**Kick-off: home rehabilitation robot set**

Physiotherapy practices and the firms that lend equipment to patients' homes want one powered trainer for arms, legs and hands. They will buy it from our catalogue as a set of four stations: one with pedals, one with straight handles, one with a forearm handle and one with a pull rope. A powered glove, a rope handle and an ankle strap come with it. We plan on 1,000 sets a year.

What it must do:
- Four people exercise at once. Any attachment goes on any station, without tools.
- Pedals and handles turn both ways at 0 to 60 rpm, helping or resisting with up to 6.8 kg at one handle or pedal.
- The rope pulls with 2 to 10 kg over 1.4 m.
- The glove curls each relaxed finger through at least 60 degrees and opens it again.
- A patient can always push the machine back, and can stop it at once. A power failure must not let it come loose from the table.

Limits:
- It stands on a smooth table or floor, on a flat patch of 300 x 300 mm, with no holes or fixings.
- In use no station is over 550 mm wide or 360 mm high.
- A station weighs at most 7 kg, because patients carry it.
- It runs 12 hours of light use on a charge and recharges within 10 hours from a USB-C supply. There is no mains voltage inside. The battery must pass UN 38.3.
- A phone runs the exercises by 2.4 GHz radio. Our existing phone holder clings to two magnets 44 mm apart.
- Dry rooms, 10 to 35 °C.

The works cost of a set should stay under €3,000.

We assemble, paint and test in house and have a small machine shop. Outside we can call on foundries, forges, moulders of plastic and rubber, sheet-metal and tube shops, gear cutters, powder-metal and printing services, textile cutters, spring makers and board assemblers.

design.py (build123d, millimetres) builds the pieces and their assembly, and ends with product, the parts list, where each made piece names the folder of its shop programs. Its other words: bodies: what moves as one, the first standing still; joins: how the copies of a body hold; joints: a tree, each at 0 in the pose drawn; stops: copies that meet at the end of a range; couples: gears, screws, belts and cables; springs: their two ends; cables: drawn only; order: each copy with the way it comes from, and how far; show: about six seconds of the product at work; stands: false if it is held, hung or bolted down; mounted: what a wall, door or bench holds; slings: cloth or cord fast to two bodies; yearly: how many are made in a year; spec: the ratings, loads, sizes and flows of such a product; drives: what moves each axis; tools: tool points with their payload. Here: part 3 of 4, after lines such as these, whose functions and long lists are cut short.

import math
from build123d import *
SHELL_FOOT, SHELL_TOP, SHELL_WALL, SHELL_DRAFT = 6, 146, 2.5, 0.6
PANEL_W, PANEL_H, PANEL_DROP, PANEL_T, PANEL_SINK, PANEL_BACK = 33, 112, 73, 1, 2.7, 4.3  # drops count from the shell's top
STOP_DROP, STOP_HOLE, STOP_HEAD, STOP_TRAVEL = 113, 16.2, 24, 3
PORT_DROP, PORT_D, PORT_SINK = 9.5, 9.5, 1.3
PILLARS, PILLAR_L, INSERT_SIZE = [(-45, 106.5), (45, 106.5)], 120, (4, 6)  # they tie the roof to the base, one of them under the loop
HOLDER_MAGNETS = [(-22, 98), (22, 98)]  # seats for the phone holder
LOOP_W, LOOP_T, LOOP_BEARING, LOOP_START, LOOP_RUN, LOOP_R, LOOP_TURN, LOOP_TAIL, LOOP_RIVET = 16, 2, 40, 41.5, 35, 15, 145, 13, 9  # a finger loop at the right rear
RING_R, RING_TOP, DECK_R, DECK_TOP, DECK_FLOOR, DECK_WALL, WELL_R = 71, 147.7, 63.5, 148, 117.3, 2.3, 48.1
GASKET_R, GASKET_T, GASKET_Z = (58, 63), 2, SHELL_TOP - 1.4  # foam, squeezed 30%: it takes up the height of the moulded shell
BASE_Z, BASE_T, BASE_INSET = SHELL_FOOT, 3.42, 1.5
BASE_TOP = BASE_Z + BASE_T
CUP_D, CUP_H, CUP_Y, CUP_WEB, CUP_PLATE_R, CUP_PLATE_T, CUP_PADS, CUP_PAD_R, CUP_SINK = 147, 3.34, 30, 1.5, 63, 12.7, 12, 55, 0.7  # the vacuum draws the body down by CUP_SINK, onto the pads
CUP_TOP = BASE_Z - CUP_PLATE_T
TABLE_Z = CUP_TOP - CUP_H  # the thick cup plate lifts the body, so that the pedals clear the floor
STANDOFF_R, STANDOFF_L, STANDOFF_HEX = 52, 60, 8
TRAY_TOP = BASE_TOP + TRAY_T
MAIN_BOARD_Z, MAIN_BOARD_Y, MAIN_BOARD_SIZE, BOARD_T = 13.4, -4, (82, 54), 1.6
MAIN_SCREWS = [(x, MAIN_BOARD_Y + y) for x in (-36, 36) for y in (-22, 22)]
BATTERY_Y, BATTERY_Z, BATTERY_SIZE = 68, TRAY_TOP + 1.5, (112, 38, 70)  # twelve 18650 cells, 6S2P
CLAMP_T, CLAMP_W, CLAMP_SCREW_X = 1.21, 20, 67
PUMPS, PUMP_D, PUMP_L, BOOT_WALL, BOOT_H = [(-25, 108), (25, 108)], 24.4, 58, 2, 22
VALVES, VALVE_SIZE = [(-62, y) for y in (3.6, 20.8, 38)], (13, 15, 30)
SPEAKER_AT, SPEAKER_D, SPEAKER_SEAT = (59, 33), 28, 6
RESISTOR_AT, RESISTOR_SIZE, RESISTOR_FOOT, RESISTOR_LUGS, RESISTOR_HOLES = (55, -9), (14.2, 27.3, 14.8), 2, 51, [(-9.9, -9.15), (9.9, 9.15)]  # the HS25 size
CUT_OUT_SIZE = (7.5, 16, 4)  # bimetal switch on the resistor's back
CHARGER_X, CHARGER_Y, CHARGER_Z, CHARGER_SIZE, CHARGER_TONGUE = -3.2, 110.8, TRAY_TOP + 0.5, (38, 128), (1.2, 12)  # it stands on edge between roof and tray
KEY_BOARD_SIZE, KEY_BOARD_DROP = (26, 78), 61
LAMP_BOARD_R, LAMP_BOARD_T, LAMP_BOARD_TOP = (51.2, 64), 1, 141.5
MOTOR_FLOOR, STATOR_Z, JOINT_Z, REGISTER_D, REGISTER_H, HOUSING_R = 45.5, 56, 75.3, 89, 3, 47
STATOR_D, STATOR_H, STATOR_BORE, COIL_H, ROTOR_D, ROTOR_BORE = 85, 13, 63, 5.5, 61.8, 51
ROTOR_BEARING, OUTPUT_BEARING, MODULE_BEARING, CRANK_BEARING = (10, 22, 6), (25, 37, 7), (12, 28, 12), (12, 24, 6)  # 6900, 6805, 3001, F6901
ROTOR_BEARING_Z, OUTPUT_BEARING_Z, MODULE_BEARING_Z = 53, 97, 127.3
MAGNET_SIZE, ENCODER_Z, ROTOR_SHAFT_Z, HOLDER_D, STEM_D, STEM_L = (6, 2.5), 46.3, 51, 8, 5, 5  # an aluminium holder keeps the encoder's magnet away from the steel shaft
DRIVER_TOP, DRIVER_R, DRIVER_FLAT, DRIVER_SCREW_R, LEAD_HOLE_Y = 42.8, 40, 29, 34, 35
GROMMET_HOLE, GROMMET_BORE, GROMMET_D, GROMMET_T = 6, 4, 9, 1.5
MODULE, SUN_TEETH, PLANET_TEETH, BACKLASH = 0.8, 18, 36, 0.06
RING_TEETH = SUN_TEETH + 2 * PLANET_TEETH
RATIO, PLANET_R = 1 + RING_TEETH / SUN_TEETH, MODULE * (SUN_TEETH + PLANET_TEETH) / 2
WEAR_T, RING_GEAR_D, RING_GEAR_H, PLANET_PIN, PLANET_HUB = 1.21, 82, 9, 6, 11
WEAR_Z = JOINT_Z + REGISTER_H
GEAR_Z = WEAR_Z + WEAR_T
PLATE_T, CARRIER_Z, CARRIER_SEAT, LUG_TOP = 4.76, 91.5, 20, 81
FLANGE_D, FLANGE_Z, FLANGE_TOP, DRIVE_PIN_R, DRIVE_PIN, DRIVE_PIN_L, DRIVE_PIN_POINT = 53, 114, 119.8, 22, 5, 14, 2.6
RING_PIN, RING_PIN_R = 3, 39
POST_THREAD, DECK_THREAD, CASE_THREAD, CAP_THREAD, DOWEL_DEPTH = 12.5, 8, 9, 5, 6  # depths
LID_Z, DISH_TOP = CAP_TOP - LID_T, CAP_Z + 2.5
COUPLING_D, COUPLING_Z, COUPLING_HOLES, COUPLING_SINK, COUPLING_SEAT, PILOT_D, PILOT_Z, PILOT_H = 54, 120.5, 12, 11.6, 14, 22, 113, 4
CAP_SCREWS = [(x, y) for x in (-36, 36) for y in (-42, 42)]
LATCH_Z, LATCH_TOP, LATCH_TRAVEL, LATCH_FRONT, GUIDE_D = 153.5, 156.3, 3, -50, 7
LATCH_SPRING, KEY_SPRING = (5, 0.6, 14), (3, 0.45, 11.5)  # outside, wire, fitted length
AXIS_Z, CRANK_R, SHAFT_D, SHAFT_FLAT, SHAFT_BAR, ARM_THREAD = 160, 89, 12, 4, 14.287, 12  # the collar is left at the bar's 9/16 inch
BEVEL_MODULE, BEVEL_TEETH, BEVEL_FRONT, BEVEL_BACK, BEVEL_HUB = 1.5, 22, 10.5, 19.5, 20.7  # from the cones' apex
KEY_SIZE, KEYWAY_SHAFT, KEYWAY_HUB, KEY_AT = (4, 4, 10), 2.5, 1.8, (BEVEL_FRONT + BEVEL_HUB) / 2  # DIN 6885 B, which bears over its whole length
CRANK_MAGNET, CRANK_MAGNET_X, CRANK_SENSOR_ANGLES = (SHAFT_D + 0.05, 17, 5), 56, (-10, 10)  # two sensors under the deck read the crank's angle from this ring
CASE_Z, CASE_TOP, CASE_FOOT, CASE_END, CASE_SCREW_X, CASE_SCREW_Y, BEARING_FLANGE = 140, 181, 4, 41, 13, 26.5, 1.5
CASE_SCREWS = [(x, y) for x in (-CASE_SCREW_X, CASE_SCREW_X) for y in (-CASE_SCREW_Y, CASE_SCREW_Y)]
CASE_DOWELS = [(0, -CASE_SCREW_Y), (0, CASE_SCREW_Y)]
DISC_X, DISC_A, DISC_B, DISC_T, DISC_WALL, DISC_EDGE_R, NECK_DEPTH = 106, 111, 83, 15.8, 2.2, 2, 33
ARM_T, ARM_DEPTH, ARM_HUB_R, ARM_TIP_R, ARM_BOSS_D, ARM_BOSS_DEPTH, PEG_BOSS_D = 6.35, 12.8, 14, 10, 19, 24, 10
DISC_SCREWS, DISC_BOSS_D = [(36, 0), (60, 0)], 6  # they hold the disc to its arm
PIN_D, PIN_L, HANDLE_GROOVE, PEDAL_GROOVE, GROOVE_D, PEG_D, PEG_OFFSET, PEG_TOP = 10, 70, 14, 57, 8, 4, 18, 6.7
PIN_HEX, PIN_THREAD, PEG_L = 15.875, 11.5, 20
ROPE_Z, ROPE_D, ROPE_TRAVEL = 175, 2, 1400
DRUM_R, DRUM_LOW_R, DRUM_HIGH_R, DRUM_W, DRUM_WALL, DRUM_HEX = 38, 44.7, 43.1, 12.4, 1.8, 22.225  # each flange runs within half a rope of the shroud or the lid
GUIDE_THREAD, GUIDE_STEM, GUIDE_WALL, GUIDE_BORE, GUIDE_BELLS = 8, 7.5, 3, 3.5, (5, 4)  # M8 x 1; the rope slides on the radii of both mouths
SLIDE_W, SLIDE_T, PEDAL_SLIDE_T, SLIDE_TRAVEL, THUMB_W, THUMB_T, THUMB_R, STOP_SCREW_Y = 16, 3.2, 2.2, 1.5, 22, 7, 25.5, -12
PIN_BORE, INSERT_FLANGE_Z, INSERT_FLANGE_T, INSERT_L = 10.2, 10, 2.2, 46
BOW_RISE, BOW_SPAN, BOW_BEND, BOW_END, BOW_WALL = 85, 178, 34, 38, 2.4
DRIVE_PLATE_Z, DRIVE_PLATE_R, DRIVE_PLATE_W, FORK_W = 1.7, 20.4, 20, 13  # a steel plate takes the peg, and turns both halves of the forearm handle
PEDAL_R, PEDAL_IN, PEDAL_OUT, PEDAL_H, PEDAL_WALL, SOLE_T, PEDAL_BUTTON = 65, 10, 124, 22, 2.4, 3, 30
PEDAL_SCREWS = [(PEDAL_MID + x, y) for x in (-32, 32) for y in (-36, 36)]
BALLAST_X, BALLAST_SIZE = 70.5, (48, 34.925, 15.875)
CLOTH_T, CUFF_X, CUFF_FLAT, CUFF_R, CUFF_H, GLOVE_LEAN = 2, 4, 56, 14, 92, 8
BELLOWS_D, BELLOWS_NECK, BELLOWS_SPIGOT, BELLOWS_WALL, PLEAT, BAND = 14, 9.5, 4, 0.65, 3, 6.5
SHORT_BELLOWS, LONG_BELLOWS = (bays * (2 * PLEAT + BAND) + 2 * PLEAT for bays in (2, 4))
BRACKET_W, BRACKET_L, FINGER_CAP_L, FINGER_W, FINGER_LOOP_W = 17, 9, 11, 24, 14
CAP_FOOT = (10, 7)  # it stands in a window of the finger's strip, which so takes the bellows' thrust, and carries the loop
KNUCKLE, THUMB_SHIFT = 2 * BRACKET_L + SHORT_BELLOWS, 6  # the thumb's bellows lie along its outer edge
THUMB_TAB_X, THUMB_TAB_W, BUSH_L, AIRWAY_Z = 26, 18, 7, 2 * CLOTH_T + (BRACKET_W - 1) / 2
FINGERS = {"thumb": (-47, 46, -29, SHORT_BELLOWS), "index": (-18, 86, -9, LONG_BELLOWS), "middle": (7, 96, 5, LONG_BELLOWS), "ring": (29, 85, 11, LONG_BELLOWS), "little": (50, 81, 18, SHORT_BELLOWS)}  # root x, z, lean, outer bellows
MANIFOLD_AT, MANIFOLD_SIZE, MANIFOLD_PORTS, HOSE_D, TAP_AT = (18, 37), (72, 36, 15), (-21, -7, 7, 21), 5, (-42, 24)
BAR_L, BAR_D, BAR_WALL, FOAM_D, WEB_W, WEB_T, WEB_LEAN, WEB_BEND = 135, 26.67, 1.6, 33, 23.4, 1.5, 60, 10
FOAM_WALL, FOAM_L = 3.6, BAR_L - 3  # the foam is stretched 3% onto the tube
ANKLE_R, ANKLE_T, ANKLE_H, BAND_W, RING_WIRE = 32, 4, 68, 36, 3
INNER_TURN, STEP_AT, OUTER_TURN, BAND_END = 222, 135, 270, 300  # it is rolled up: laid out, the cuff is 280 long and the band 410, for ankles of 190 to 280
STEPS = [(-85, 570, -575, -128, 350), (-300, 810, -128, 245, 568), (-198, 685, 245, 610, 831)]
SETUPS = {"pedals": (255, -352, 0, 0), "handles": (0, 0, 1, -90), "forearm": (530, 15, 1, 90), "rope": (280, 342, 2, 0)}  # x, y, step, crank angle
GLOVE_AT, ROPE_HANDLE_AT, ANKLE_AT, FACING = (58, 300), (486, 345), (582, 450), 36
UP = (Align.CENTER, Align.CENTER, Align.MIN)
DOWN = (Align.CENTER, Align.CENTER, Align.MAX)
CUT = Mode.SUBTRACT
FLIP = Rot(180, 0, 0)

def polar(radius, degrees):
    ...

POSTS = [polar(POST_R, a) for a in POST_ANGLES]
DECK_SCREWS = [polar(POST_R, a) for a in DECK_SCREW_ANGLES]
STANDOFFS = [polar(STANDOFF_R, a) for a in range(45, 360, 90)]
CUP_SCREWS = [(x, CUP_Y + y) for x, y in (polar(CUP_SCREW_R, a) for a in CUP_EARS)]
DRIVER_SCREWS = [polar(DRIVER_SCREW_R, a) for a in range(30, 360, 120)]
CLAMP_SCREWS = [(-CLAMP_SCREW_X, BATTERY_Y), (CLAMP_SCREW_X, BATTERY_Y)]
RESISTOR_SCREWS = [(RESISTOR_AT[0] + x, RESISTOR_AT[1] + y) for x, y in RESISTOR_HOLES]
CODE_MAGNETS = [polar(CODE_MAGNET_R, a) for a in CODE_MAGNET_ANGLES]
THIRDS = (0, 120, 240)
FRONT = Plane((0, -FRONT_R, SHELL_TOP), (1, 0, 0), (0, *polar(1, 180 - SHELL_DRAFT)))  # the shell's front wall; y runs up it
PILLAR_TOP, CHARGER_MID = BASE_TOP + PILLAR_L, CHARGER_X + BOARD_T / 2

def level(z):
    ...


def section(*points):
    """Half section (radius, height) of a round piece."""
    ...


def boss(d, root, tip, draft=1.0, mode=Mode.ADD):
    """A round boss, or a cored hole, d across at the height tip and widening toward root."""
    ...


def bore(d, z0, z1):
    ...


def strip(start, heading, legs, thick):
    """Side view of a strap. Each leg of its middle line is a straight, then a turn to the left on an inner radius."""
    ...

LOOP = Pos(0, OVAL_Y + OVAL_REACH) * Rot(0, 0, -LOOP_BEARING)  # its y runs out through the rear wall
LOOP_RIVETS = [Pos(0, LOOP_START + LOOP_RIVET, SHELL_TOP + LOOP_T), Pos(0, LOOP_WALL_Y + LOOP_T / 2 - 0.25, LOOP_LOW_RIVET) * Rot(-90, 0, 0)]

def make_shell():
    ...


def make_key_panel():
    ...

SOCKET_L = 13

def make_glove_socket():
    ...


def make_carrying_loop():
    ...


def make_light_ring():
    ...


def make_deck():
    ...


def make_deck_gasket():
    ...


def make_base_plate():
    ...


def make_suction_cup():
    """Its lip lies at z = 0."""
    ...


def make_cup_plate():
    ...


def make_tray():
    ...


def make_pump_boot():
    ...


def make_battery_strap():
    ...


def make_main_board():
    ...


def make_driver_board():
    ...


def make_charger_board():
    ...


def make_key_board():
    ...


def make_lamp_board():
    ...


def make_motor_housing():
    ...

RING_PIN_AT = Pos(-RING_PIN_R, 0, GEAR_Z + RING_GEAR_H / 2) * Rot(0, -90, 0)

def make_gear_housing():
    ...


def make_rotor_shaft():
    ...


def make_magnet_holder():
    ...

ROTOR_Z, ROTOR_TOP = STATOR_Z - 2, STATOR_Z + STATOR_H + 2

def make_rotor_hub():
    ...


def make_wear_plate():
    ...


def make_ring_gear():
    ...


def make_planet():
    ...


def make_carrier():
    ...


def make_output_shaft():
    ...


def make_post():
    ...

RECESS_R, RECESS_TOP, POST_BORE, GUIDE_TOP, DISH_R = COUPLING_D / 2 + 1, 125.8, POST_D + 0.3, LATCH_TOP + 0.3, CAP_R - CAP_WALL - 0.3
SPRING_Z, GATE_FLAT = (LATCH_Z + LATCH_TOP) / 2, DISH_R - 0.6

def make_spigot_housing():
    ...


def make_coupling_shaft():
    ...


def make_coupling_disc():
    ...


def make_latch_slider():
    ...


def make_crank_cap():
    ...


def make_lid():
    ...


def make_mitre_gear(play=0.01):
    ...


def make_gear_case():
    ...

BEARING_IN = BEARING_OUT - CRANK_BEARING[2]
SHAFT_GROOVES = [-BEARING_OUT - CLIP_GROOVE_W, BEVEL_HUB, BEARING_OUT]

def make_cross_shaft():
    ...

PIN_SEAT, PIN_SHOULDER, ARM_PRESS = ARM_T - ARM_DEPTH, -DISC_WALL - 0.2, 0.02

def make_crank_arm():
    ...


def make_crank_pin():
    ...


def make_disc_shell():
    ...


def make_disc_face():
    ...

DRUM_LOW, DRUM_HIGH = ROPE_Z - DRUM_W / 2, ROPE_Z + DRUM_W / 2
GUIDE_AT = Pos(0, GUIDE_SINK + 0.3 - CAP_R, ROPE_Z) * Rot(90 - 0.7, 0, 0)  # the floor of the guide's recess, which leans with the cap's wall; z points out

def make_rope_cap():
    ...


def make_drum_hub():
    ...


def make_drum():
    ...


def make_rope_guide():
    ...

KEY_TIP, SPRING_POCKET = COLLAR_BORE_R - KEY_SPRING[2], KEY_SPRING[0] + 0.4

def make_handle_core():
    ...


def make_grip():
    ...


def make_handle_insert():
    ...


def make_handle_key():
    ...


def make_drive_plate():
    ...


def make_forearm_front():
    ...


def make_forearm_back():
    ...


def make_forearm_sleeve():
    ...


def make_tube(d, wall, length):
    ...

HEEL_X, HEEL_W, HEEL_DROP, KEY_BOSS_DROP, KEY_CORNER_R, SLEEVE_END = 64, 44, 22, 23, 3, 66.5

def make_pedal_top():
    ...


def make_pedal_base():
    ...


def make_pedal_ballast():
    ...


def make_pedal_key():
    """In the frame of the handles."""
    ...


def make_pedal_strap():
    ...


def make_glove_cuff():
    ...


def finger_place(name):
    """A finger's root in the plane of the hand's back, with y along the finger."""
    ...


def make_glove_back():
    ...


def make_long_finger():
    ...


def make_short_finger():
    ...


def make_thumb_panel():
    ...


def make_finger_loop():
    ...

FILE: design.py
def bellows_outside(length):
    """Pairs of pleats between plain bands, with a neck at each end."""
    neck, root, crest, bay = BELLOWS_NECK / 2, BELLOWS_D / 2 - 2, BELLOWS_D / 2, 2 * PLEAT + BAND
    pattern = [(crest - 0.5, PLEAT / 2), (root, PLEAT), (crest - 0.5, 1.5 * PLEAT), (root, 2 * PLEAT), (crest + 1, 2 * PLEAT + 1.2), (crest + 1, bay - 1.2), (root, bay)]
    pleats = [(r, z + i * bay) for i in range(math.ceil(length / bay)) for r, z in pattern if z + i * bay < length]
    return [(neck, -BELLOWS_SPIGOT), (neck, 0), *pleats, (neck, length), (neck, length + BELLOWS_SPIGOT)]


def make_bellows(length):
    outside = bellows_outside(length)
    (neck, start), (_, end) = outside[0], outside[-1]
    with BuildPart() as bellows:
        revolve(section((0, start), *outside, (0, end)), Axis.Z)
        with BuildSketch(Plane.XZ):
            Polygon((-2, start - 2), (neck, start - 2), *outside[1:-1], (neck, end + 2), (-2, end + 2), align=None)
            offset(amount=-BELLOWS_WALL)
            split(bisect_by=Plane.YZ)
        revolve(axis=Axis.Z, mode=CUT)
    return bellows.part


def make_long_bellows():
    return make_bellows(LONG_BELLOWS)


def make_short_bellows():
    return make_bellows(SHORT_BELLOWS)


def bracket_outline():
    with BuildSketch() as outline:
        Rectangle(BRACKET_W, BRACKET_W - 1)
        fillet(outline.vertices().group_by(Axis.Y)[0], 6.5)
        fillet(outline.vertices().group_by(Axis.Y)[-1], 2.5)
    return outline.sketch


BRACKET_CORES = [(-5.8, 5.3), (5.8, 5.3)]


def make_finger_bracket():
    with BuildPart() as bracket:
        extrude(Pos(0, 0, BRACKET_L / 2) * bracket_outline(), BRACKET_L / 2, both=True, taper=1)
        bore(HOSE_D, 0, BRACKET_L)
        for end, floor in ((0, BELLOWS_SPIGOT), (BRACKET_L, BRACKET_L - BELLOWS_SPIGOT)):
            boss(BELLOWS_NECK + 0.15, end, floor, 0.6, CUT)
            with Locations(*BRACKET_CORES):
                boss(2.2, end, floor, 1, CUT)
    return bracket.part


def make_hose_bush():
    """It is cemented into a root bracket, and the hose into it."""
    return make_tube(BELLOWS_NECK, (BELLOWS_NECK - HOSE_D) / 2, BUSH_L)


def make_finger_cap():
    with BuildPart() as cap:
        extrude(bracket_outline(), FINGER_CAP_L, taper=0.6)
        chamfer(cap.edges().group_by(Axis.Z)[-1], 1.5)
        with BuildSketch():
            with Locations((0, AIRWAY_Z - CLOTH_T)):
                Rectangle(CAP_FOOT[0], CLOTH_T + 1, align=(Align.CENTER, Align.MAX))
        extrude(amount=CAP_FOOT[1], taper=0.6)
        boss(BELLOWS_NECK + 0.15, 0, FINGER_CAP_L - 3, 0.6, CUT)
        with Locations(*BRACKET_CORES):
            boss(2.2, 0, FINGER_CAP_L - 4, 1, CUT)
        with BuildSketch():
            with Locations((0, BRACKET_W / 2 - 1)):
                SlotOverall(CAP_FOOT[0] - 3.6, 1.8)
        extrude(amount=CAP_FOOT[1] - 1.6, taper=1, mode=CUT)
    return cap.part


def manifold_plan(inset):
    w, h, _ = MANIFOLD_SIZE
    with BuildSketch() as plan:
        Rectangle(w, h - 2 * inset)
        Circle(w / 2 - inset, mode=Mode.INTERSECT)
        fillet(plan.vertices(), 6 - inset)
    return plan.sketch


MANIFOLD_HOLES = [(x, 1) for x in MANIFOLD_PORTS] + [(MANIFOLD_PORTS[0], -1), (MANIFOLD_PORTS[-1], -1)]  # x, upper or lower wall
MANIFOLD_FLOOR, MANIFOLD_PORT_Z, MANIFOLD_SOCKET = 2, 9.3, 7  # each hose is cemented into a socket this deep
MANIFOLD_THROAT = MANIFOLD_SIZE[1] / 2 - MANIFOLD_SOCKET
HOSE_Z = MANIFOLD_FLOOR + MANIFOLD_PORT_Z


def make_distributor():
    high = MANIFOLD_SIZE[2]
    with BuildPart() as box:
        extrude(manifold_plan(0), high, taper=3)
        fillet(box.edges().group_by(Axis.Z)[-1], 2.5)
        extrude(manifold_plan(2), high - 2, taper=3, mode=CUT)
        with BuildPart() as sockets:
            with BuildSketch(level(high - 2)):
                with Locations(*[(x, s * (MANIFOLD_THROAT + 2.7)) for x, s in MANIFOLD_HOLES]):
                    Rectangle(HOSE_D + 3, 5.6)
            extrude(amount=MANIFOLD_PORT_Z - HOSE_D / 2 - high + 0.6, taper=1)
            fillet(sockets.edges().group_by(Axis.Z)[0].filter_by(Axis.Y), 3.5)
        with Locations(*[Pos(x, 0, MANIFOLD_PORT_Z) * Rot(-90 * s, 0, 0) for x, s in MANIFOLD_HOLES]):
            boss(HOSE_D, 20, MANIFOLD_THROAT - 0.5, 0.6, CUT)
    return box.part


def make_distributor_floor():
    with BuildPart() as floor:
        extrude(manifold_plan(0), MANIFOLD_FLOOR)
    return floor.part


# ---------------------------------------------------------------- Rope handle and ankle strap

WEB_HALF, WEB_NOSE, WEB_PLY, WEB_STITCH, WEB_FLARE = BAR_L / 2 + 1, RING_WIRE / 2 + 0.1, WEB_T / 2 + 0.05, 14, 30
WEB_CURVE, WEB_KINK, WEB_EYE = WEB_BEND + WEB_T / 2, 1.5 * WEB_T, WEB_NOSE + WEB_T / 2
WEB_SIDE = (WEB_HALF + polar(WEB_CURVE, WEB_LEAN)[1] - WEB_KINK + polar(WEB_KINK, WEB_LEAN)[1] - WEB_PLY) / polar(1, WEB_LEAN)[0]
WEB_NECK = (polar(WEB_EYE + WEB_KINK, WEB_FLARE)[0] - WEB_KINK - WEB_PLY) / polar(1, WEB_FLARE)[1]
WEB_LEGS = [(WEB_HALF - 0.2, 180 - WEB_LEAN, WEB_BEND), (WEB_SIDE, WEB_LEAN - 90, WEB_T), (WEB_STITCH, -WEB_FLARE, WEB_T), (WEB_NECK, 180 + 2 * WEB_FLARE, WEB_NOSE),
            (WEB_NECK, -WEB_FLARE, WEB_T), (WEB_STITCH, WEB_LEAN - 90, WEB_T), (WEB_SIDE, 180 - WEB_LEAN, WEB_BEND), (WEB_HALF - 0.2, 0, 0)]  # the two plies are stitched together below the ring
WEB_APEX = WEB_CURVE + polar(WEB_CURVE + WEB_KINK, WEB_LEAN)[0] + polar(WEB_SIDE, WEB_LEAN)[1] + WEB_STITCH + polar(WEB_KINK + WEB_EYE, WEB_FLARE)[1] + polar(WEB_NECK, WEB_FLARE)[0]


def make_handle_tube():
    return make_tube(BAR_D, BAR_WALL, BAR_L)


def make_handle_foam():
    return make_tube(FOAM_D, FOAM_WALL, FOAM_L)


def make_handle_webbing():
    with BuildPart() as webbing:
        extrude(strip((0.2, 0), 0, WEB_LEGS, WEB_T), WEB_W / 2, both=True)
    return webbing.part


ANKLE_STEP, BAND_STEP = ANKLE_T + WEB_T + 0.1, WEB_T + 0.1  # what a turn of the roll, and the band's tail, rise by
INNER_R, ANKLE_FROM = ANKLE_R - ANKLE_STEP, STEP_AT - INNER_TURN
ANKLE_START, BAND_START = ((polar(r, ANKLE_FROM), ANKLE_FROM + 90) for r in (INNER_R - ANKLE_T / 2, INNER_R + WEB_T / 2))
ANKLE_LEGS = [(0, INNER_TURN, INNER_R - ANKLE_T), (ANKLE_STEP, 90, INNER_R - ANKLE_T), (0, OUTER_TURN, ANKLE_R - ANKLE_T)]
BAND_RING_X, BAND_NOSE = ANKLE_R + RING_WIRE / 2 + 0.2, RING_WIRE / 2 + 0.1
BAND_TURN = math.degrees(math.acos((ANKLE_R - BAND_NOSE) / BAND_RING_X))
BAND_SIDE = polar(BAND_RING_X, BAND_TURN)[1]
BAND_LEGS = [(0, INNER_TURN, INNER_R), (ANKLE_STEP, 90, INNER_R), (0, OUTER_TURN - STEP_AT - BAND_TURN, ANKLE_R), (BAND_SIDE, 2 * BAND_TURN, BAND_NOSE), (BAND_SIDE, STEP_AT - BAND_TURN, ANKLE_R),
             (BAND_STEP, 90, ANKLE_R), (0, BAND_END - STEP_AT - 90, ANKLE_R + BAND_STEP)]  # its outside is loop, and its tail, past the cuff's end, is hook
TAB_FROM, TAB_TURN, TAB_R, TAB_CORNER = 276, 50, ANKLE_R + BAND_STEP + WEB_T, 4
TAB_START, TAB_LEGS = (polar(TAB_R + WEB_T / 2, TAB_FROM), TAB_FROM + 90), [(0, TAB_TURN, TAB_R)]


def make_ankle_cuff():
    with BuildPart() as cuff:
        extrude(strip(*ANKLE_START, ANKLE_LEGS, ANKLE_T), ANKLE_H, dir=(0, 0, 1))
    return cuff.part


def make_ankle_band():
    with BuildPart() as band:
        extrude(strip(*BAND_START, BAND_LEGS, WEB_T), BAND_W / 2, both=True)
    return band.part


def make_ankle_tab():
    with BuildPart() as tab:
        extrude(strip(*TAB_START, TAB_LEGS, WEB_T), BAND_W / 2, both=True)
        fillet(tab.edges().group_by(SortBy.LENGTH)[0], TAB_CORNER)
    return tab.part


# ---------------------------------------------------------------- Springs and bought parts

def make_spring(size):
    outside, wire, length = size
    with BuildPart() as spring:
        Cylinder(outside / 2, length, align=UP)
        bore(outside - 2 * wire, 0, length)
    return spring.part


def make_latch_spring():
    return make_spring(LATCH_SPRING)


def make_key_spring():
    return make_spring(KEY_SPRING)


def make_round(*points):
    with BuildPart() as part:
        revolve(section(*points), Axis.Z)
    return part.part


def make_screw(d, length, head, high, form):
    """form: cap, button or sunk with a hexagon socket; pan or tapping with a cross recess."""
    r, top = head / 2, 0 if form == "sunk" else high
    tip = [(0, -length), (0.1 * d, -length), (d / 2, 0.8 * d - length)] if form == "tapping" else [(0, -length), (0.38 * d, -length), (d / 2, 0.12 * d - length)]
    crown = {"cap": [(d / 2, 0), (r, 0), (r, 0.9 * high), (0.9 * r, high)], "button": [(d / 2, 0), (r, 0), (r, 0.15 * high), (0.8 * r, 0.65 * high), (0.42 * r, high)], "sunk": [(d / 2, -high), (r, 0)]}.get(form, [(d / 2, 0), (r, 0), (r, 0.5 * high), (0.6 * r, high)])
    with BuildPart() as screw:
        revolve(section(*tip, *crown, (0, top)), Axis.Z)
        with BuildSketch(level(top)):
            if form in ("pan", "tapping"):
                Rectangle(d, 0.2 * d)
                Rectangle(0.2 * d, d)
            else:
                RegularPolygon(d * (0.375 if form == "cap" else 0.31), 6, major_radius=False)
        extrude(amount=-0.55 * high, mode=CUT)
    return screw.part


def make_dowel(d, length):
    return make_round((0, 0), (0.4 * d, 0), (d / 2, 0.1 * d), (d / 2, length - 0.1 * d), (0.4 * d, length), (0, length))


def make_drive_pin():
    r, shank = DRIVE_PIN / 2, DRIVE_PIN_L - DRIVE_PIN_POINT
    return make_round((0, 0), (r - 0.4, 0), (r, 0.5), (r, shank), (0, DRIVE_PIN_L))


def make_pillar():
    """Tapped at its foot, with a threaded stud on top."""
    with BuildPart() as pillar:
        with BuildSketch():
            RegularPolygon(5.5 / 2, 6, major_radius=False)
        extrude(amount=PILLAR_L)
        boss(3, PILLAR_L, PILLAR_L + INSERT_SIZE[1], 0)
        bore(3, 0, 8)
    return pillar.part


def make_ring(inside, outside, high):
    return make_round((inside / 2, 0), (outside / 2, 0), (outside / 2, high), (inside / 2, high))


def make_grommet():
    with BuildPart() as grommet:
        with Locations((0, 0, -GROMMET_T), (0, 0, GROMMET_T)):
            Cylinder(GROMMET_D / 2, GROMMET_T, align=UP)
        fillet(grommet.edges().filter_by(GeomType.CIRCLE), 0.6)
        Cylinder(GROMMET_HOLE / 2, GROMMET_T, align=UP)
        bore(GROMMET_BORE, -GROMMET_T, 2 * GROMMET_T)
    return grommet.part


def make_rivet(grip):
    return make_round((0, -grip - 2.4), (2.4, -grip - 1.6), (3.5, -grip), (2, -grip), (2, 0), (3.5, 0), (2.4, 1.6), (0, 2.4))


def make_hexagon(flats, high, d, deep):
    """A nut or a standoff, tapped from both ends."""
    with BuildPart() as nut:
        with BuildSketch():
            RegularPolygon(flats / 2, 6, major_radius=False)
        extrude(amount=high)
        bore(d, 0, deep)
        bore(d, high - deep, high)
    return nut.part


def race(size):
    return (size[0] + 0.32 * (size[1] - size[0])) / 2


def make_inner_ring(size):
    r, w = size[0] / 2, size[2]
    return make_round((r, 0.3), (r + 0.3, 0), (race(size), 0), (race(size), w), (r + 0.3, w), (r, w - 0.3))


def make_outer_ring(size, flange=0):
    r, seal, w = size[1] / 2, race(size) + 0.05, size[2]
    lip = [(r, w - flange), (r + 1.25, w - flange), (r + 1.25, w)] if flange else [(r, w - 0.3), (r - 0.3, w)]
    return make_round((seal, 0.3), (r - 1.6, 0.3), (r - 1.6, 0), (r - 0.3, 0), (r, 0.3), *lip, (r - 1.6, w), (r - 1.6, w - 0.3), (seal, w - 0.3))


def make_circlip(groove, gap):
    """DIN 471, 1 thick."""
    with BuildPart() as clip:
        with BuildSketch():
            with Locations((0, 0.36)):
                Circle(groove / 2 + 1.44)
            with Locations((0, -0.3 * groove)):
                Rectangle(gap + 6.4, groove, align=(Align.CENTER, Align.MAX))
            Circle(groove / 2 + 3.3, mode=Mode.INTERSECT)
            Circle(groove / 2, mode=CUT)
            Rectangle(gap, 2 * groove, align=(Align.CENTER, Align.MAX), mode=CUT)
            with Locations(*[(s * (gap / 2 + 1.6), -groove / 2 - 0.8) for s in (-1, 1)]):
                Circle(0.75, mode=CUT)
        extrude(amount=1)
    return clip.part


def make_parallel_key():
    with BuildPart() as key:
        with BuildSketch(Plane.YZ.offset(SHAFT_D / 2 - KEYWAY_SHAFT)):
            Rectangle(KEY_SIZE[0], KEY_SIZE[2])
        extrude(amount=KEY_SIZE[1])
    return key.part


def make_stator_stack():
    with BuildPart() as stack:
        add(make_ring(STATOR_BORE, STATOR_D, STATOR_H))
        with PolarLocations(STATOR_BORE / 2, 18):
            Box(2.4, 1.2, STATOR_H, align=UP, mode=CUT)
    return stack.part


def make_stator_windings():
    inner, outer = STATOR_BORE / 2 + 1.3, STATOR_D / 2 - 2.2
    with BuildPart() as windings:
        for root, way in ((0, -1), (STATOR_H, 1)):
            revolve(section((inner, root), (outer, root), (outer, root + way * (COIL_H - 1.6)), (outer - 1.6, root + way * COIL_H), (inner + 1.6, root + way * COIL_H), (inner, root + way * (COIL_H - 1.6))), Axis.Z)
            with Locations((0, 0, root + way * COIL_H)), PolarLocations((inner + outer) / 2, 18, 20):
                Box(outer - inner + 2, 1, 1.5 * COIL_H, mode=CUT)
    return windings.part


def make_rotor():
    with BuildPart() as rotor:
        add(make_ring(ROTOR_BORE, ROTOR_D, ROTOR_TOP - ROTOR_Z))
        with PolarLocations(ROTOR_D / 2, 20):
            Box(5, 0.5, ROTOR_TOP - ROTOR_Z, align=UP, mode=CUT)
    return rotor.part


def make_battery():
    w, d, h = BATTERY_SIZE
    with BuildPart() as pack:
        with BuildSketch():
            with GridLocations((w - 19.4) / 5, d - 19.4, 6, 2):
                Circle(9.7)
            Rectangle(w - 19.4, d - 19.4)
        extrude(amount=h - 4)
        with BuildSketch(level(h - 4)):  # protection board under the wrap
            RectangleRounded(w, d, 9.7)
        extrude(amount=4)
    return pack.part


PUMP_PORT, BARB_L, TEE_Z, JUNCTION_Z, JUNCTION_PORTS = 6, 6, 10.5, -14.5, (-6, 0, 6)  # a pump sucks at -x and blows at +x
VALVE_PORTS = {"common": (3.5, 4.5), "off": (-3.5, 0), "on": (3.5, -4.5)}  # the coil switches the common port from the one to the other


def make_pump():
    with BuildPart() as pump:
        boss(PUMP_D, 0, 31, 0)
        with BuildSketch(level(31)):
            RectangleRounded(25, 25, 8)
        extrude(amount=PUMP_L - 31)
        with GridLocations(2 * PUMP_PORT, 0, 2, 1):
            boss(3, PUMP_L, PUMP_L + BARB_L, 2)
    return pump.part


def make_valve():
    with BuildPart() as valve:
        Box(*VALVE_SIZE, align=UP)
        chamfer(valve.edges().filter_by(Axis.Z), 1)
        with Locations(*VALVE_PORTS.values()):
            boss(2.6, VALVE_SIZE[2], VALVE_SIZE[2] + BARB_L, 2)
    return valve.part


def make_cup_tee():
    with BuildPart() as tee:
        boss(5, -3, 0, 0)
        Box(8, 8, TEE_Z + 4, align=UP)
        with Locations(*[Pos(0, 0, TEE_Z) * Rot(0, a, 0) for a in (90, -90)]):
            boss(3, 4, 4 + BARB_L, 2)
            bore(1.6, 0, 4 + BARB_L)
        bore(2, -3, TEE_Z + 0.5)
    return tee.part


def make_hose_junction():
    """In the frame of the glove socket: three barbs hang under it."""
    with BuildPart() as junction:
        with Locations((0, -1, JUNCTION_Z)):
            Box(18, 9, 7)
        boss(7, -8.5, JUNCTION_Z, 0)
        with Locations(*[Pos(x, 0, JUNCTION_Z) * Rot(90, 0, 0) for x in JUNCTION_PORTS]):
            boss(2.6, 5.5, 5.5 + BARB_L, 2)
            bore(1.6, 0, 5.5 + BARB_L)
        with Locations(Pos(0, 0, JUNCTION_Z) * Rot(0, 90, 0)):
            bore(2.4, -7.5, 7.5)
        bore(4.1, -SOCKET_L - 1, -8.5)
    return junction.part


def make_resistor():
    with BuildPart() as resistor:
        Box(*RESISTOR_SIZE, align=UP)
        chamfer(resistor.edges().filter_by(Axis.Y).group_by(Axis.Z)[-1], 2.5)
        with Locations(*RESISTOR_HOLES):
            Box(8.2, 9, RESISTOR_FOOT, align=UP)
            bore(3.3, 0, RESISTOR_FOOT)
            bore(6, RESISTOR_FOOT, RESISTOR_SIZE[2])
        with Locations(Pos(0, 0, RESISTOR_SIZE[2] / 2) * Rot(90, 0, 0)):
            Cylinder(1, RESISTOR_LUGS)
    return resistor.part


STOP_GRIP, STOP_RISE, STOP_BACK = PANEL_BACK - PANEL_SINK + PANEL_T, 10.5, 20


def make_stop_body():
    with BuildPart() as body:
        revolve(section((6, 2.5), (10.4, 2.5), (11, 1.9), (11, 0), (8, 0), (8, -12), (7, -12), (7, 3 - STOP_BACK), (0, 3 - STOP_BACK), (0, -5), (6, -5)), Axis.Z)
        with Locations((-3.5, 0, -STOP_BACK), (3.5, 0, -STOP_BACK)):
            Box(0.5, 2.8, 3, align=UP)
    return body.part


def make_stop_head():
    with BuildPart() as head:
        boss(STOP_HEAD, 2.5 + STOP_TRAVEL, STOP_RISE, 0)
        fillet(head.edges().sort_by(Axis.Z)[-1], 2.5)
        boss(11.9, -1.5, 2.5 + STOP_TRAVEL, 0)
    return head.part


HOOK_WIRE, HOOK_LOOPS, ROPE_BEND = 3, [(0.3, 2.7), (-19, 5)], 6.5


def make_wire_loop(corners, wire):
    """A closed wire round two circles (y, radius)."""
    (y0, r0), (y1, r1) = corners
    slope = math.degrees(math.asin((r1 - r0) / (y0 - y1)))
    (x0, u0), (x1, u1) = polar(r0, slope), polar(r1, slope)
    with BuildPart() as loop:
        with BuildLine() as path:
            ThreePointArc((x0, y0 + u0), (0, y0 + r0), (-x0, y0 + u0))
            Line((-x0, y0 + u0), (-x1, y1 + u1))
            ThreePointArc((-x1, y1 + u1), (0, y1 - r1), (x1, y1 + u1))
            Line((x1, y1 + u1), (x0, y0 + u0))
        with BuildSketch(Plane(path.line @ 0, z_dir=path.line % 0)):
            Circle(wire / 2)
        sweep()
    return loop.part


def make_d_ring(wide, deep):
    """Its bar lies along y through the origin, its bow toward +x."""
    with BuildPart() as ring:
        with BuildLine() as path:
            FilletPolyline((RING_WIRE, wide / 2), (0, wide / 2), (0, -wide / 2), (RING_WIRE, -wide / 2), radius=RING_WIRE * 0.7)
            EllipticalCenterArc((RING_WIRE, 0), deep - RING_WIRE, wide / 2, start_angle=-90, arc_size=180)
        with BuildSketch(Plane(path.line @ 0, z_dir=path.line % 0)):
            Circle(RING_WIRE / 2)
        sweep()
    return ring.part


TAP_L, PLUG_AT = 12, (20, 190)


def make_thumb_tap():
    with BuildPart() as tap:
        Cylinder(HOSE_D / 2 + 0.5, TAP_L)
        Cylinder(4.5, 11, rotation=(90, 0, 0))
        with Locations((0, -7, 0)):
            Box(14, 3, 5)
        bore(2.5, -TAP_L / 2, TAP_L / 2)
    return tap.part


def make_glove_plug():
    """Its O-ring is squeezed a quarter in the socket."""
    return make_round((1, 0), (4, 0), (4, 14), (1.7, 14), (1.7, 18), (1.95, 18.3), (1.95, 18.5), (1.7, 18.8), (1.7, 20.6), (1.4, 21), (1, 21))


def make_step(x0, x1, y0, y1, high):
    with BuildPart() as step:
        with Locations((x0, y0)):
            Box(x1 - x0, y1 - y0, high, align=Align.MIN)
        with Locations((x0 + 12, y0 + 12)):
            Box(x1 - x0 - 24, y1 - y0 - 24, high - 12, align=Align.MIN, mode=CUT)
    return step.part


# ---------------------------------------------------------------- Where everything stands

UNITS = [Pos(x, y, STEPS[step][4] - TABLE_Z) for x, y, step, _ in SETUPS.values()]
CRANK_UNITS, ROPE_UNIT = UNITS[:-1], UNITS[-1]
COUPLING_ANGLES = [angle + 90 for *_, angle in SETUPS.values()]
OUTPUTS = [unit * Rot(0, 0, a) for unit, a in zip(UNITS, COUPLING_ANGLES)]
ROTORS = [unit * Rot(0, 0, RATIO * a) for unit, a in zip(UNITS, COUPLING_ANGLES)]
PLANET_AXES = [output * Rot(0, 0, third) * Pos(PLANET_R, 0) for output in OUTPUTS for third in THIRDS]
PLANET_SPINS = [180 / PLANET_TEETH - a * RING_TEETH / PLANET_TEETH for a in COUPLING_ANGLES for _ in THIRDS]
CRANKS = [unit * Pos(0, 0, AXIS_Z) * Rot(a - 90, 0, 0) for unit, a in zip(CRANK_UNITS, COUPLING_ANGLES)]
SHAFTS = [crank * Location(Plane((0, 0, 0), (0, 0, 1), (1, 0, 0))) for crank in CRANKS]
SIDES = (1, -1)  # right, left
DISCS = [crank * Location(Plane((s * DISC_X, 0, 0), (0, s, 0), (s, 0, 0))) for crank in CRANKS for s in SIDES]
PIN_ROOTS = [(disc * Pos(CRANK_R, 0)).position for disc in DISCS]
PEDALS = [Location(PIN_ROOTS[i], (0, 0, 90 - 90 * s)) for i, s in enumerate(SIDES)]
COLLARS = [Location(Plane(root, (0, 0, -s), (s, 0, 0))) for root, s in zip(PIN_ROOTS[2:], SIDES * 2)]
BOW, HANDLES = COLLARS[2], COLLARS[:2] + COLLARS[3:]
PEDAL_KEYS = [pedal * Location(Plane((PEDAL_GROOVE, 0, 0), (0, 1, 0), (1, 0, 0))) for pedal in PEDALS]
CROSS_BEARINGS = [unit * Pos(0, 0, AXIS_Z) * Rot(0, 90 * s, 0) * Pos(0, 0, BEARING_IN) for unit in CRANK_UNITS for s in SIDES]

WALL = Location(FRONT)
STOP = WALL * Pos(0, -STOP_DROP, PANEL_T - PANEL_SINK)
PORT = WALL * Pos(0, -PORT_DROP, -PORT_SINK)
KEY_BOARD = WALL * Pos(0, -KEY_BOARD_DROP, -PANEL_BACK) * Rot(0, 180, 0)
CHARGER = Location(Plane((CHARGER_X, CHARGER_Y, CHARGER_Z + CHARGER_SIZE[1] / 2), (0, 1, 0), (1, 0, 0)))
GUIDE = ROPE_UNIT * GUIDE_AT
ROPE_DROP = ROPE_UNIT * Pos(0, GUIDE_AT.position.Y - ROPE_BEND, ROPE_Z - ROPE_BEND) * Rot(90, 0, 0)
TOP_STEP = STEPS[-1][4]
GLOVE_BASE = Pos(*GLOVE_AT, TOP_STEP) * Rot(0, 0, FACING)
GLOVE = GLOVE_BASE * Rot(-GLOVE_LEAN, 0, 0)
HAND = GLOVE * Rot(90, 0, 0)
ROOTS = [HAND * finger_place(name) for name in FINGERS]
AIRWAYS = [root * Pos(0, 0, AIRWAY_Z) * Rot(-90, 0, 0) for root in ROOTS]
PANELS = [root * Pos(0, 0, CLOTH_T) for root in ROOTS]
OUTER_BELLOWS = [finger[3] for finger in FINGERS.values()]
MANIFOLD = HAND * Pos(*MANIFOLD_AT)
ROPE_HANDLE = Pos(*ROPE_HANDLE_AT, TOP_STEP + FOAM_D / 2)
ANKLE = Pos(*ANKLE_AT, TOP_STEP) * Rot(0, 0, FACING)
ANTENNA_AT, ANTENNA_SIZE = (0, 80, SHELL_TOP - SHELL_WALL), (40, 12, 0.4)


def each(frames, *places):
    """Every place in every frame; a place is a Location or a point."""
    return [frame * (p if isinstance(p, Location) else Pos(*p)) for frame in frames for p in places or [(0, 0, 0)]]


def raised(points, z, turn=Location()):
    return [Pos(x, y, z) * turn for x, y in points]


def stacked(z, size):
    return (0, 0, z), (0, 0, z + size[2])


def copies(piece, places):
    return [place * piece for place in places]


if __name__ == "__main__":
    pan_m3x6, magnet, key_spring = make_screw(3, 6, 5.6, 2.4, "pan"), make_dowel(*MAGNET_SIZE), make_key_spring()
    clip_12, key, mitre = make_circlip(11.5, 3.3), make_parallel_key(), make_mitre_gear()
    sunk_m3x8 = make_screw(3, 8, 6.72, 1.86, "sunk")
    short_bellows, long_bellows = make_short_bellows(), make_long_bellows()
    assembly = Compound(children=[
        make_step(*STEPS[0]),  # Low step-1
        make_step(*STEPS[1]),  # Middle step-1
        make_step(*STEPS[2]),  # Top step-1
        *copies(make_base_plate(), UNITS),  # Base plate
        *copies(make_screw(4, 12, 8.96, 2.48, "sunk"), each(UNITS, *raised(STANDOFFS, BASE_Z + 0.02, FLIP))),  # Base screw
        *copies(make_hexagon(STANDOFF_HEX, STANDOFF_L, 4, 10), each(UNITS, *raised(STANDOFFS, BASE_TOP))),  # Standoff
        *copies(make_suction_cup(), each(UNITS, (0, 0, TABLE_Z))),  # Suction cup
        *copies(make_cup_plate(), UNITS),  # Cup plate
        *copies(make_screw(3, 16, 6.72, 1.86, "sunk"), each(UNITS, *raised(CUP_SCREWS, CUP_TOP + 0.04, FLIP))),  # Cup screw
        *copies(make_cup_tee(), each(UNITS, (0, CUP_Y, BASE_Z))),  # Cup tee
        *copies(make_resistor(), each(UNITS, (*RESISTOR_AT, BASE_TOP))),  # Brake resistor
        *copies(make_screw(3, 5, 5.6, 2.4, "pan"), each(UNITS, *raised(RESISTOR_SCREWS, BASE_TOP + RESISTOR_FOOT))),  # Resistor screw
        *copies(Box(*CUT_OUT_SIZE, align=UP), each(UNITS, (*RESISTOR_AT, BASE_TOP + RESISTOR_SIZE[2]))),  # Thermal switch
        *copies(make_tray(), UNITS),  # Tray
        *copies(make_main_board(), each(UNITS, (0, MAIN_BOARD_Y, MAIN_BOARD_Z))),  # Main board
        *copies(make_screw(3, 8, 5.6, 2.4, "pan"), each(UNITS, *raised(MAIN_SCREWS, MAIN_BOARD_Z + BOARD_T))),  # Main board screw
        *copies(make_battery(), each(UNITS, (0, BATTERY_Y, BATTERY_Z))),  # Battery
        *copies(make_battery_strap(), each(UNITS, (0, BATTERY_Y, TRAY_TOP))),  # Battery strap
        *copies(pan_m3x6, each(UNITS, *raised(CLAMP_SCREWS, TRAY_TOP + CLAMP_T))),  # Strap screw
        *copies(make_charger_board(), each(UNITS, CHARGER)),  # Charger board
        *copies(make_pump_boot(), each(UNITS, *raised(PUMPS, TRAY_TOP))),  # Pump boot
        *copies(make_pump(), each(UNITS, *raised(PUMPS, TRAY_TOP + 3))),  # Air pump
        *copies(make_valve(), each(UNITS, *raised(VALVES, TRAY_TOP))),  # Air valve
        *copies(make_round((0, -4), (6.7, -4), (6.7, -2), (11, -2), (11.6, 0), (SPEAKER_D / 2, 0), (SPEAKER_D / 2, 1), (12, 1), (5, -1), (0, 0)), each(UNITS, Pos(*SPEAKER_AT, TRAY_TOP + SPEAKER_SEAT + 1) * FLIP)),  # Speaker
        *copies(make_motor_housing(), UNITS),  # Motor housing
        *copies(make_grommet(), each(UNITS, (0, LEAD_HOLE_Y, MOTOR_FLOOR))),  # Grommet
        *copies(make_stator_stack(), each(UNITS, (0, 0, STATOR_Z))),  # Stator stack
        *copies(make_stator_windings(), each(UNITS, (0, 0, STATOR_Z))),  # Stator windings
        *copies(make_rotor(), each(ROTORS, (0, 0, ROTOR_Z))),  # Rotor
        *copies(make_rotor_hub(), ROTORS),  # Rotor hub
        *copies(make_rotor_shaft(), ROTORS),  # Rotor shaft
        *copies(make_outer_ring(ROTOR_BEARING), each(UNITS, *stacked(ROTOR_BEARING_Z, ROTOR_BEARING))),  # Rotor bearing outer
        *copies(make_inner_ring(ROTOR_BEARING), each(UNITS, *stacked(ROTOR_BEARING_Z, ROTOR_BEARING))),  # Rotor bearing inner
        *copies(make_circlip(9.6, 2.4), each(ROTORS, (0, 0, ROTOR_BEARING_Z - 1))),  # Rotor circlip
        *copies(make_magnet_holder(), ROTORS),  # Magnet holder
        *copies(magnet, each(ROTORS, (0, 0, ENCODER_Z))),  # Encoder magnet
        *copies(make_driver_board(), each(UNITS, Pos(0, 0, DRIVER_TOP) * Rot(0, 180, 0))),  # Driver board
        *copies(pan_m3x6, each(UNITS, *raised(DRIVER_SCREWS, DRIVER_TOP - BOARD_T, FLIP))),  # Driver screw
        *copies(make_wear_plate(), each(UNITS, (0, 0, WEAR_Z))),  # Wear plate
        *copies(make_gear_housing(), UNITS),  # Gear housing
        *copies(make_ring_gear(), each(UNITS, (0, 0, GEAR_Z))),  # Ring gear
        *copies(make_dowel(RING_PIN, 10), each(UNITS, RING_PIN_AT)),  # Ring pin
        *copies(make_planet(), [axis * Pos(0, 0, GEAR_Z + 0.1) * Rot(0, 0, spin) for axis, spin in zip(PLANET_AXES, PLANET_SPINS)]),  # Planet
        *copies(make_dowel(PLANET_PIN, 16), each(PLANET_AXES, (0, 0, CARRIER_Z + PLATE_T - 16))),  # Planet pin
        *copies(make_carrier(), each(OUTPUTS, (0, 0, CARRIER_Z))),  # Carrier
        *copies(make_output_shaft(), OUTPUTS),  # Output shaft
        *copies(make_drive_pin(), each(OUTPUTS, *raised([polar(DRIVE_PIN_R, a) for a in THIRDS], FLANGE_Z))),  # Drive pin
        *copies(make_outer_ring(OUTPUT_BEARING), each(UNITS, *stacked(OUTPUT_BEARING_Z, OUTPUT_BEARING))),  # Output bearing outer
        *copies(make_inner_ring(OUTPUT_BEARING), each(UNITS, *stacked(OUTPUT_BEARING_Z, OUTPUT_BEARING))),  # Output bearing inner
        *copies(make_screw(4, 20, 7, 4, "cap"), each(UNITS, *raised(STANDOFFS, LUG_TOP))),  # Drive screw
        *copies(make_post(), each(UNITS, *raised(POSTS, 0))),  # Post
        *copies(make_shell(), UNITS),  # Shell
        *copies(make_ring(3, INSERT_SIZE[0], -INSERT_SIZE[1]), each(UNITS, *raised(PILLARS, PILLAR_TOP, FLIP))),  # Shell insert
        *copies(make_pillar(), each(UNITS, *raised(PILLARS, BASE_TOP))),  # Pillar
        *copies(sunk_m3x8, each(UNITS, *raised(PILLARS, BASE_Z + 0.04, FLIP))),  # Pillar screw
        *copies(make_key_panel(), each(UNITS, WALL * Pos(0, 0, -PANEL_SINK))),  # Key panel
        *copies(make_key_board(), each(UNITS, KEY_BOARD)),  # Key board
        *copies(make_stop_body(), each(UNITS, STOP)),  # Stop switch
        *copies(make_stop_head(), each(UNITS, STOP)),  # Stop button
        *copies(make_ring(16, 20, 3), each(UNITS, STOP * Pos(0, 0, -STOP_GRIP - 3))),  # Stop nut
        *copies(make_glove_socket(), each(UNITS, PORT)),  # Glove socket
        *copies(make_hexagon(10, 3, 6, 3), each(UNITS, PORT * Pos(0, 0, PORT_SINK - PANEL_BACK - 3))),  # Socket nut
        *copies(make_hose_junction(), each(UNITS, PORT)),  # Hose junction
        *copies(make_carrying_loop(), each(UNITS, LOOP)),  # Carrying loop
        *copies(make_rivet(LOOP_T + SHELL_WALL), each(each(UNITS, LOOP), *LOOP_RIVETS)),  # Loop rivet
        *copies(make_ring(0, 10, 3), each(UNITS, *raised(HOLDER_MAGNETS, SHELL_TOP - SHELL_WALL - 3))),  # Holder magnet
        *copies(Box(*ANTENNA_SIZE, align=DOWN), each(UNITS, ANTENNA_AT)),  # Antenna
        *copies(make_light_ring(), UNITS),  # Light ring
        *copies(make_lamp_board(), each(UNITS, (0, 0, LAMP_BOARD_TOP - LAMP_BOARD_T))),  # Lamp board
        *copies(make_deck_gasket(), each(UNITS, (0, 0, GASKET_Z))),  # Deck gasket
        *copies(make_deck(), UNITS),  # Deck
        *copies(sunk_m3x8, each(UNITS, *raised(DECK_SCREWS, DECK_FLOOR + DECK_WALL - 0.04))),  # Deck screw
        *copies(make_spigot_housing(), UNITS),  # Spigot housing
        *copies(make_outer_ring(MODULE_BEARING), each(UNITS, (0, 0, MODULE_BEARING_Z))),  # Coupling bearing outer
        *copies(make_inner_ring(MODULE_BEARING), each(UNITS, (0, 0, MODULE_BEARING_Z))),  # Coupling bearing inner
        *copies(make_coupling_shaft(), OUTPUTS),  # Coupling shaft
        *copies(make_coupling_disc(), each(OUTPUTS, (0, 0, COUPLING_Z))),  # Coupling disc
        *copies(key, each(OUTPUTS, (0, 0, AXIS_Z - KEY_AT))),  # Coupling key
        *copies(clip_12, each(OUTPUTS, (0, 0, AXIS_Z - BEVEL_FRONT))),  # Coupling circlip
        *copies(magnet, each(CRANK_UNITS, (*CODE_MAGNETS[0], DISH_TOP - 1.2)) + each([ROPE_UNIT], (*CODE_MAGNETS[1], DISH_TOP - 1.2))),  # Code magnet
        *copies(make_latch_slider(), UNITS),  # Latch slider
        *copies(make_latch_spring(), each(UNITS, Pos(0, LATCH_FRONT, SPRING_Z) * Rot(90, 0, 0))),  # Latch spring
        *copies(pan_m3x6, each(UNITS, *raised(CAP_SCREWS, GUIDE_TOP + 2))),  # Cap screw
        *copies(make_lid(), UNITS),  # Lid
        *copies(make_crank_cap(), CRANK_UNITS),  # Crank cap
        *copies(mitre, each(OUTPUTS[:-1], (0, 0, AXIS_Z))),  # Driving mitre gear
        *copies(mitre, each(SHAFTS, FLIP)),  # Driven mitre gear
        *copies(make_gear_case(), CRANK_UNITS),  # Gear case
        *copies(make_dowel(3, 10), each(CRANK_UNITS, *raised(CASE_DOWELS, CASE_Z - DOWEL_DEPTH))),  # Case dowel
        *copies(make_screw(4, 12, 7, 4, "cap"), each(CRANK_UNITS, *raised(CASE_SCREWS, CASE_Z + CASE_FOOT))),  # Case screw
        *copies(make_outer_ring(CRANK_BEARING, BEARING_FLANGE), CROSS_BEARINGS),  # Crank bearing outer
        *copies(make_inner_ring(CRANK_BEARING), CROSS_BEARINGS),  # Crank bearing inner
        *copies(make_cross_shaft(), SHAFTS),  # Cross shaft
        *copies(key, each(SHAFTS, (0, 0, KEY_AT))),  # Crank key
        *copies(clip_12, each(SHAFTS, *[(0, 0, z + 0.1 * (z < 0)) for z in SHAFT_GROOVES])),  # Crank circlip
        *copies(make_ring(*CRANK_MAGNET), each(SHAFTS, (0, 0, CRANK_MAGNET_X))),  # Crank magnet
        *copies(make_disc_shell(), DISCS),  # Disc shell
        *copies(make_crank_arm(), DISCS),  # Crank arm
        *copies(make_ring(3.2, 9, 0.8), each(DISCS, *raised(DISC_SCREWS, PIN_SEAT))),  # Disc washer
        *copies(make_screw(2.9, 6.5, 5.5, 2.4, "tapping"), each(DISCS, *raised(DISC_SCREWS, PIN_SEAT + 0.8))),  # Disc screw
        *copies(make_ring(5.3, 15, 1), each(DISCS, (0, 0, PIN_SEAT))),  # Arm washer
        *copies(make_screw(5, 12, 9.5, 2.75, "button"), each(DISCS, (0, 0, PIN_SEAT + 1))),  # Arm screw
        *copies(make_crank_pin(), each(DISCS, (CRANK_R, 0, 0))),  # Crank pin
        *copies(make_screw(6, 16, 13.44, 3.72, "sunk"), each(DISCS, Pos(CRANK_R, 0, 0.03 - ARM_DEPTH) * FLIP)),  # Pin screw
        *copies(make_dowel(PEG_D, PEG_L), each(DISCS, (CRANK_R - PEG_OFFSET, 0, PEG_TOP - PEG_L))),  # Peg
        *copies(make_disc_face(), DISCS),  # Disc face
        *copies(make_pedal_base(), PEDALS),  # Pedal base
        *copies(make_pedal_ballast(), each(PEDALS, (BALLAST_X, 0, PEDAL_WALL - HEEL_DROP))),  # Pedal ballast
        *copies(make_pedal_top(), PEDALS),  # Pedal top
        *copies(make_pedal_strap(), PEDALS),  # Pedal strap
        *copies(make_screw(2.9, 13, 5.5, 2.4, "tapping"), each(PEDALS, *raised(PEDAL_SCREWS, -SOLE_T, FLIP))),  # Pedal screw
        *copies(make_pedal_key(), PEDAL_KEYS),  # Pedal key
        *copies(key_spring, each(PEDAL_KEYS + each(COLLARS, (0, 0, HANDLE_GROOVE)), Pos(0, KEY_TIP) * Rot(-90, 0, 0))),  # Key spring
        *copies(make_handle_insert(), COLLARS),  # Handle insert
        *copies(make_handle_key(), COLLARS),  # Handle key
        *copies(make_screw(2.2, 9.5, 4.2, 1.83, "tapping"), each(COLLARS, Pos(0, STOP_SCREW_Y, INSERT_FLANGE_Z) * FLIP)),  # Key screw
        *copies(make_handle_core(), HANDLES),  # Handle core
        *copies(make_grip(), HANDLES),  # Grip
        BOW * make_forearm_front(),  # Forearm front-1
        BOW * make_forearm_back(),  # Forearm back-1
        BOW * Pos(0, 0, DRIVE_PLATE_Z) * make_drive_plate(),  # Drive plate-1
        BOW * Pos(BOW_SPAN / 2, 0, BOW_RISE) * Rot(0, 90, 0) * make_forearm_sleeve(),  # Forearm sleeve-1
        ROPE_UNIT * make_rope_cap(),  # Rope cap-1
        OUTPUTS[-1] * make_drum_hub(),  # Drum hub-1
        OUTPUTS[-1] * make_drum(),  # Drum-1
        ROPE_UNIT * Pos(0, 0, DRUM_LOW + 0.2) * make_ring(2 * DRUM_R, 2 * (DRUM_R + ROPE_D), 6 * ROPE_D),  # Rope-1
        GUIDE * make_rope_guide(),  # Rope guide-1
        GUIDE * Pos(0, 0, -GUIDE_WALL - 4) * make_hexagon(13, 4, GUIDE_THREAD, 4),  # Guide nut-1
        ROPE_DROP * make_wire_loop(HOOK_LOOPS, HOOK_WIRE),  # Hook-1
        GLOVE * make_glove_cuff(),  # Glove cuff-1
        HAND * make_glove_back(),  # Glove back-1
        PANELS[0] * make_thumb_panel(),  # Thumb panel-1
        *copies(make_long_finger(), [panel for panel, size in zip(PANELS, OUTER_BELLOWS) if size == LONG_BELLOWS]),  # Long finger
        PANELS[-1] * make_short_finger(),  # Short finger-1
        *copies(make_finger_loop(), [panel * Pos(THUMB_SHIFT / 2 * (name == "thumb"), KNUCKLE + size + FINGER_LOOP_W / 2) * Rot(90, 0, 0) for panel, name, size in zip(PANELS, FINGERS, OUTER_BELLOWS)]),  # Finger loop
        *copies(make_finger_bracket(), each(AIRWAYS, (0, 0, 0), (0, 0, KNUCKLE - BRACKET_L))),  # Finger bracket
        *copies(make_hose_bush(), each(AIRWAYS, (0, 0, BELLOWS_SPIGOT - BUSH_L / 2))),  # Hose bush
        *copies(short_bellows, each(AIRWAYS, (0, 0, BRACKET_L)) + [way * Pos(0, 0, KNUCKLE) for way, size in zip(AIRWAYS, OUTER_BELLOWS) if size == SHORT_BELLOWS]),  # Short bellows
        *copies(long_bellows, [way * Pos(0, 0, KNUCKLE) for way, size in zip(AIRWAYS, OUTER_BELLOWS) if size == LONG_BELLOWS]),  # Long bellows
        *copies(make_finger_cap(), [way * Pos(0, 0, KNUCKLE + size) for way, size in zip(AIRWAYS, OUTER_BELLOWS)]),  # Finger cap
        MANIFOLD * make_distributor_floor(),  # Distributor floor-1
        MANIFOLD * Pos(0, 0, MANIFOLD_FLOOR) * make_distributor(),  # Distributor-1
        HAND * Pos(*TAP_AT, HOSE_Z) * Rot(-90, 0, 0) * make_thumb_tap(),  # Thumb tap-1
        GLOVE_BASE * Pos(*PLUG_AT, 4) * Rot(-90, 0, 0) * make_glove_plug(),  # Glove plug-1
        ROPE_HANDLE * Rot(0, 90, 0) * make_handle_tube(),  # Handle tube-1
        ROPE_HANDLE * Rot(0, 90, 0) * make_handle_foam(),  # Handle foam-1
        ROPE_HANDLE * make_handle_webbing(),  # Handle webbing-1
        ROPE_HANDLE * Pos(0, WEB_APEX) * Rot(90, 90, 0) * make_d_ring(WEB_W + 5, 17),  # Handle ring-1
        ANKLE * make_ankle_cuff(),  # Ankle cuff-1
        ANKLE * Pos(0, 0, ANKLE_H / 2) * make_ankle_band(),  # Ankle band-1
        ANKLE * Pos(0, 0, ANKLE_H / 2) * make_ankle_tab(),  # Ankle tab-1
        ANKLE * Pos(BAND_RING_X, 0, ANKLE_H / 2) * Rot(90, 0, 0) * make_d_ring(BAND_W + 5, 19),  # Ankle ring-1
    ])


# ---------------------------------------------------------------- The product

NAVY, SILVER, BLACK, BROWN, ORANGE = "#2b3060 plastic", "#c9c8c6 paint", "black plastic", "#9a5436 leather", "#f0a030 fabric"
MOTOR = "frameless torque motor 85 x 13, bore 51, 1.4 N m, 24 V winding, 4 A"
STOP_UNIT = "emergency stop button 16 mm, 24 mm head, twist release, 1 NC, 1.5 A"
FLANGED = "flanged ball bearing F6901-2RS 12 x 24 x 6"
DOUBLE_ROW = "double-row angular contact ball bearing 3001-2RS 12 x 28 x 12"
CLIP_12 = {"bought": "shaft circlip DIN 471 12 x 1, groove 11.5 x 1.1", "material": "spring steel", "finish": "blackened spring steel", "grams": 0.5, "flexible": True}
KEY = {"bought": "parallel key DIN6885 B 4 x 4 x 10, square ends, steel C45", "material": "steel C45", "finish": "steel", "grams": 1.3}


def made(name, material, finish, folder=None, **more):
    return {name: {"folder": folder or name.lower().replace(" ", "_"), "material": material, "finish": finish, **more}}


def unit_sold(name, what, material, finish, grams, **more):
    return {name: {"bought": what, "material": material, "finish": finish, "grams": grams, **more}}


def hard_pin(name, d, length):
    return unit_sold(name, f"hardened dowel pin {d} m6 x {length}, steel, ISO 8734", "hardened steel, 60 HRC", "ground steel", round(0.0062 * d * d * length, 1))


def thread(male, d, pitch, z0, z1, at=(0, 0)):
    return {"male": male, "d": d, "pitch": pitch, "from": [*at, z0], "to": [*at, z1]}


# Every metal thread goes in with medium threadlocker.
STANDARD = {"Base screw": "ISO10642 M4x12", "Pillar screw": "ISO10642 M3x8", "Shell insert": "INSERT M3x6", "Cup screw": "ISO10642 M3x16", "Resistor screw": "ISO7045 M3x5", "Main board screw": "ISO7045 M3x8", "Strap screw": "ISO7045 M3x6", "Driver screw": "ISO7045 M3x6", "Cap screw": "ISO7045 M3x6",
            "Drive screw": "ISO4762 M4x20", "Case screw": "ISO4762 M4x12", "Deck screw": "ISO10642 M3x8", "Arm screw": "ISO7380 M5x12", "Pin screw": "ISO10642 M6x16", "Pedal screw": "TAPPING 2.9x13", "Key screw": "TAPPING 2.2x9.5", "Disc screw": "TAPPING 2.9x6.5",
            "Socket nut": "ISO4035 M6", "Guide nut": "ISO4035 M8x1", "Loop rivet": "RIVET 4x4.5", "Ring pin": "ISO2338 3x10", "Case dowel": "ISO2338 3x10", "Encoder magnet": "MAGNET 6x2.5", "Code magnet": "MAGNET 6x2.5", "Holder magnet": "MAGNET 10x3",
            **{f"{place} bearing {ring}": f"BEARING {number}" for place, number in (("Rotor", 6900), ("Output", 6805)) for ring in ("inner", "outer")}}
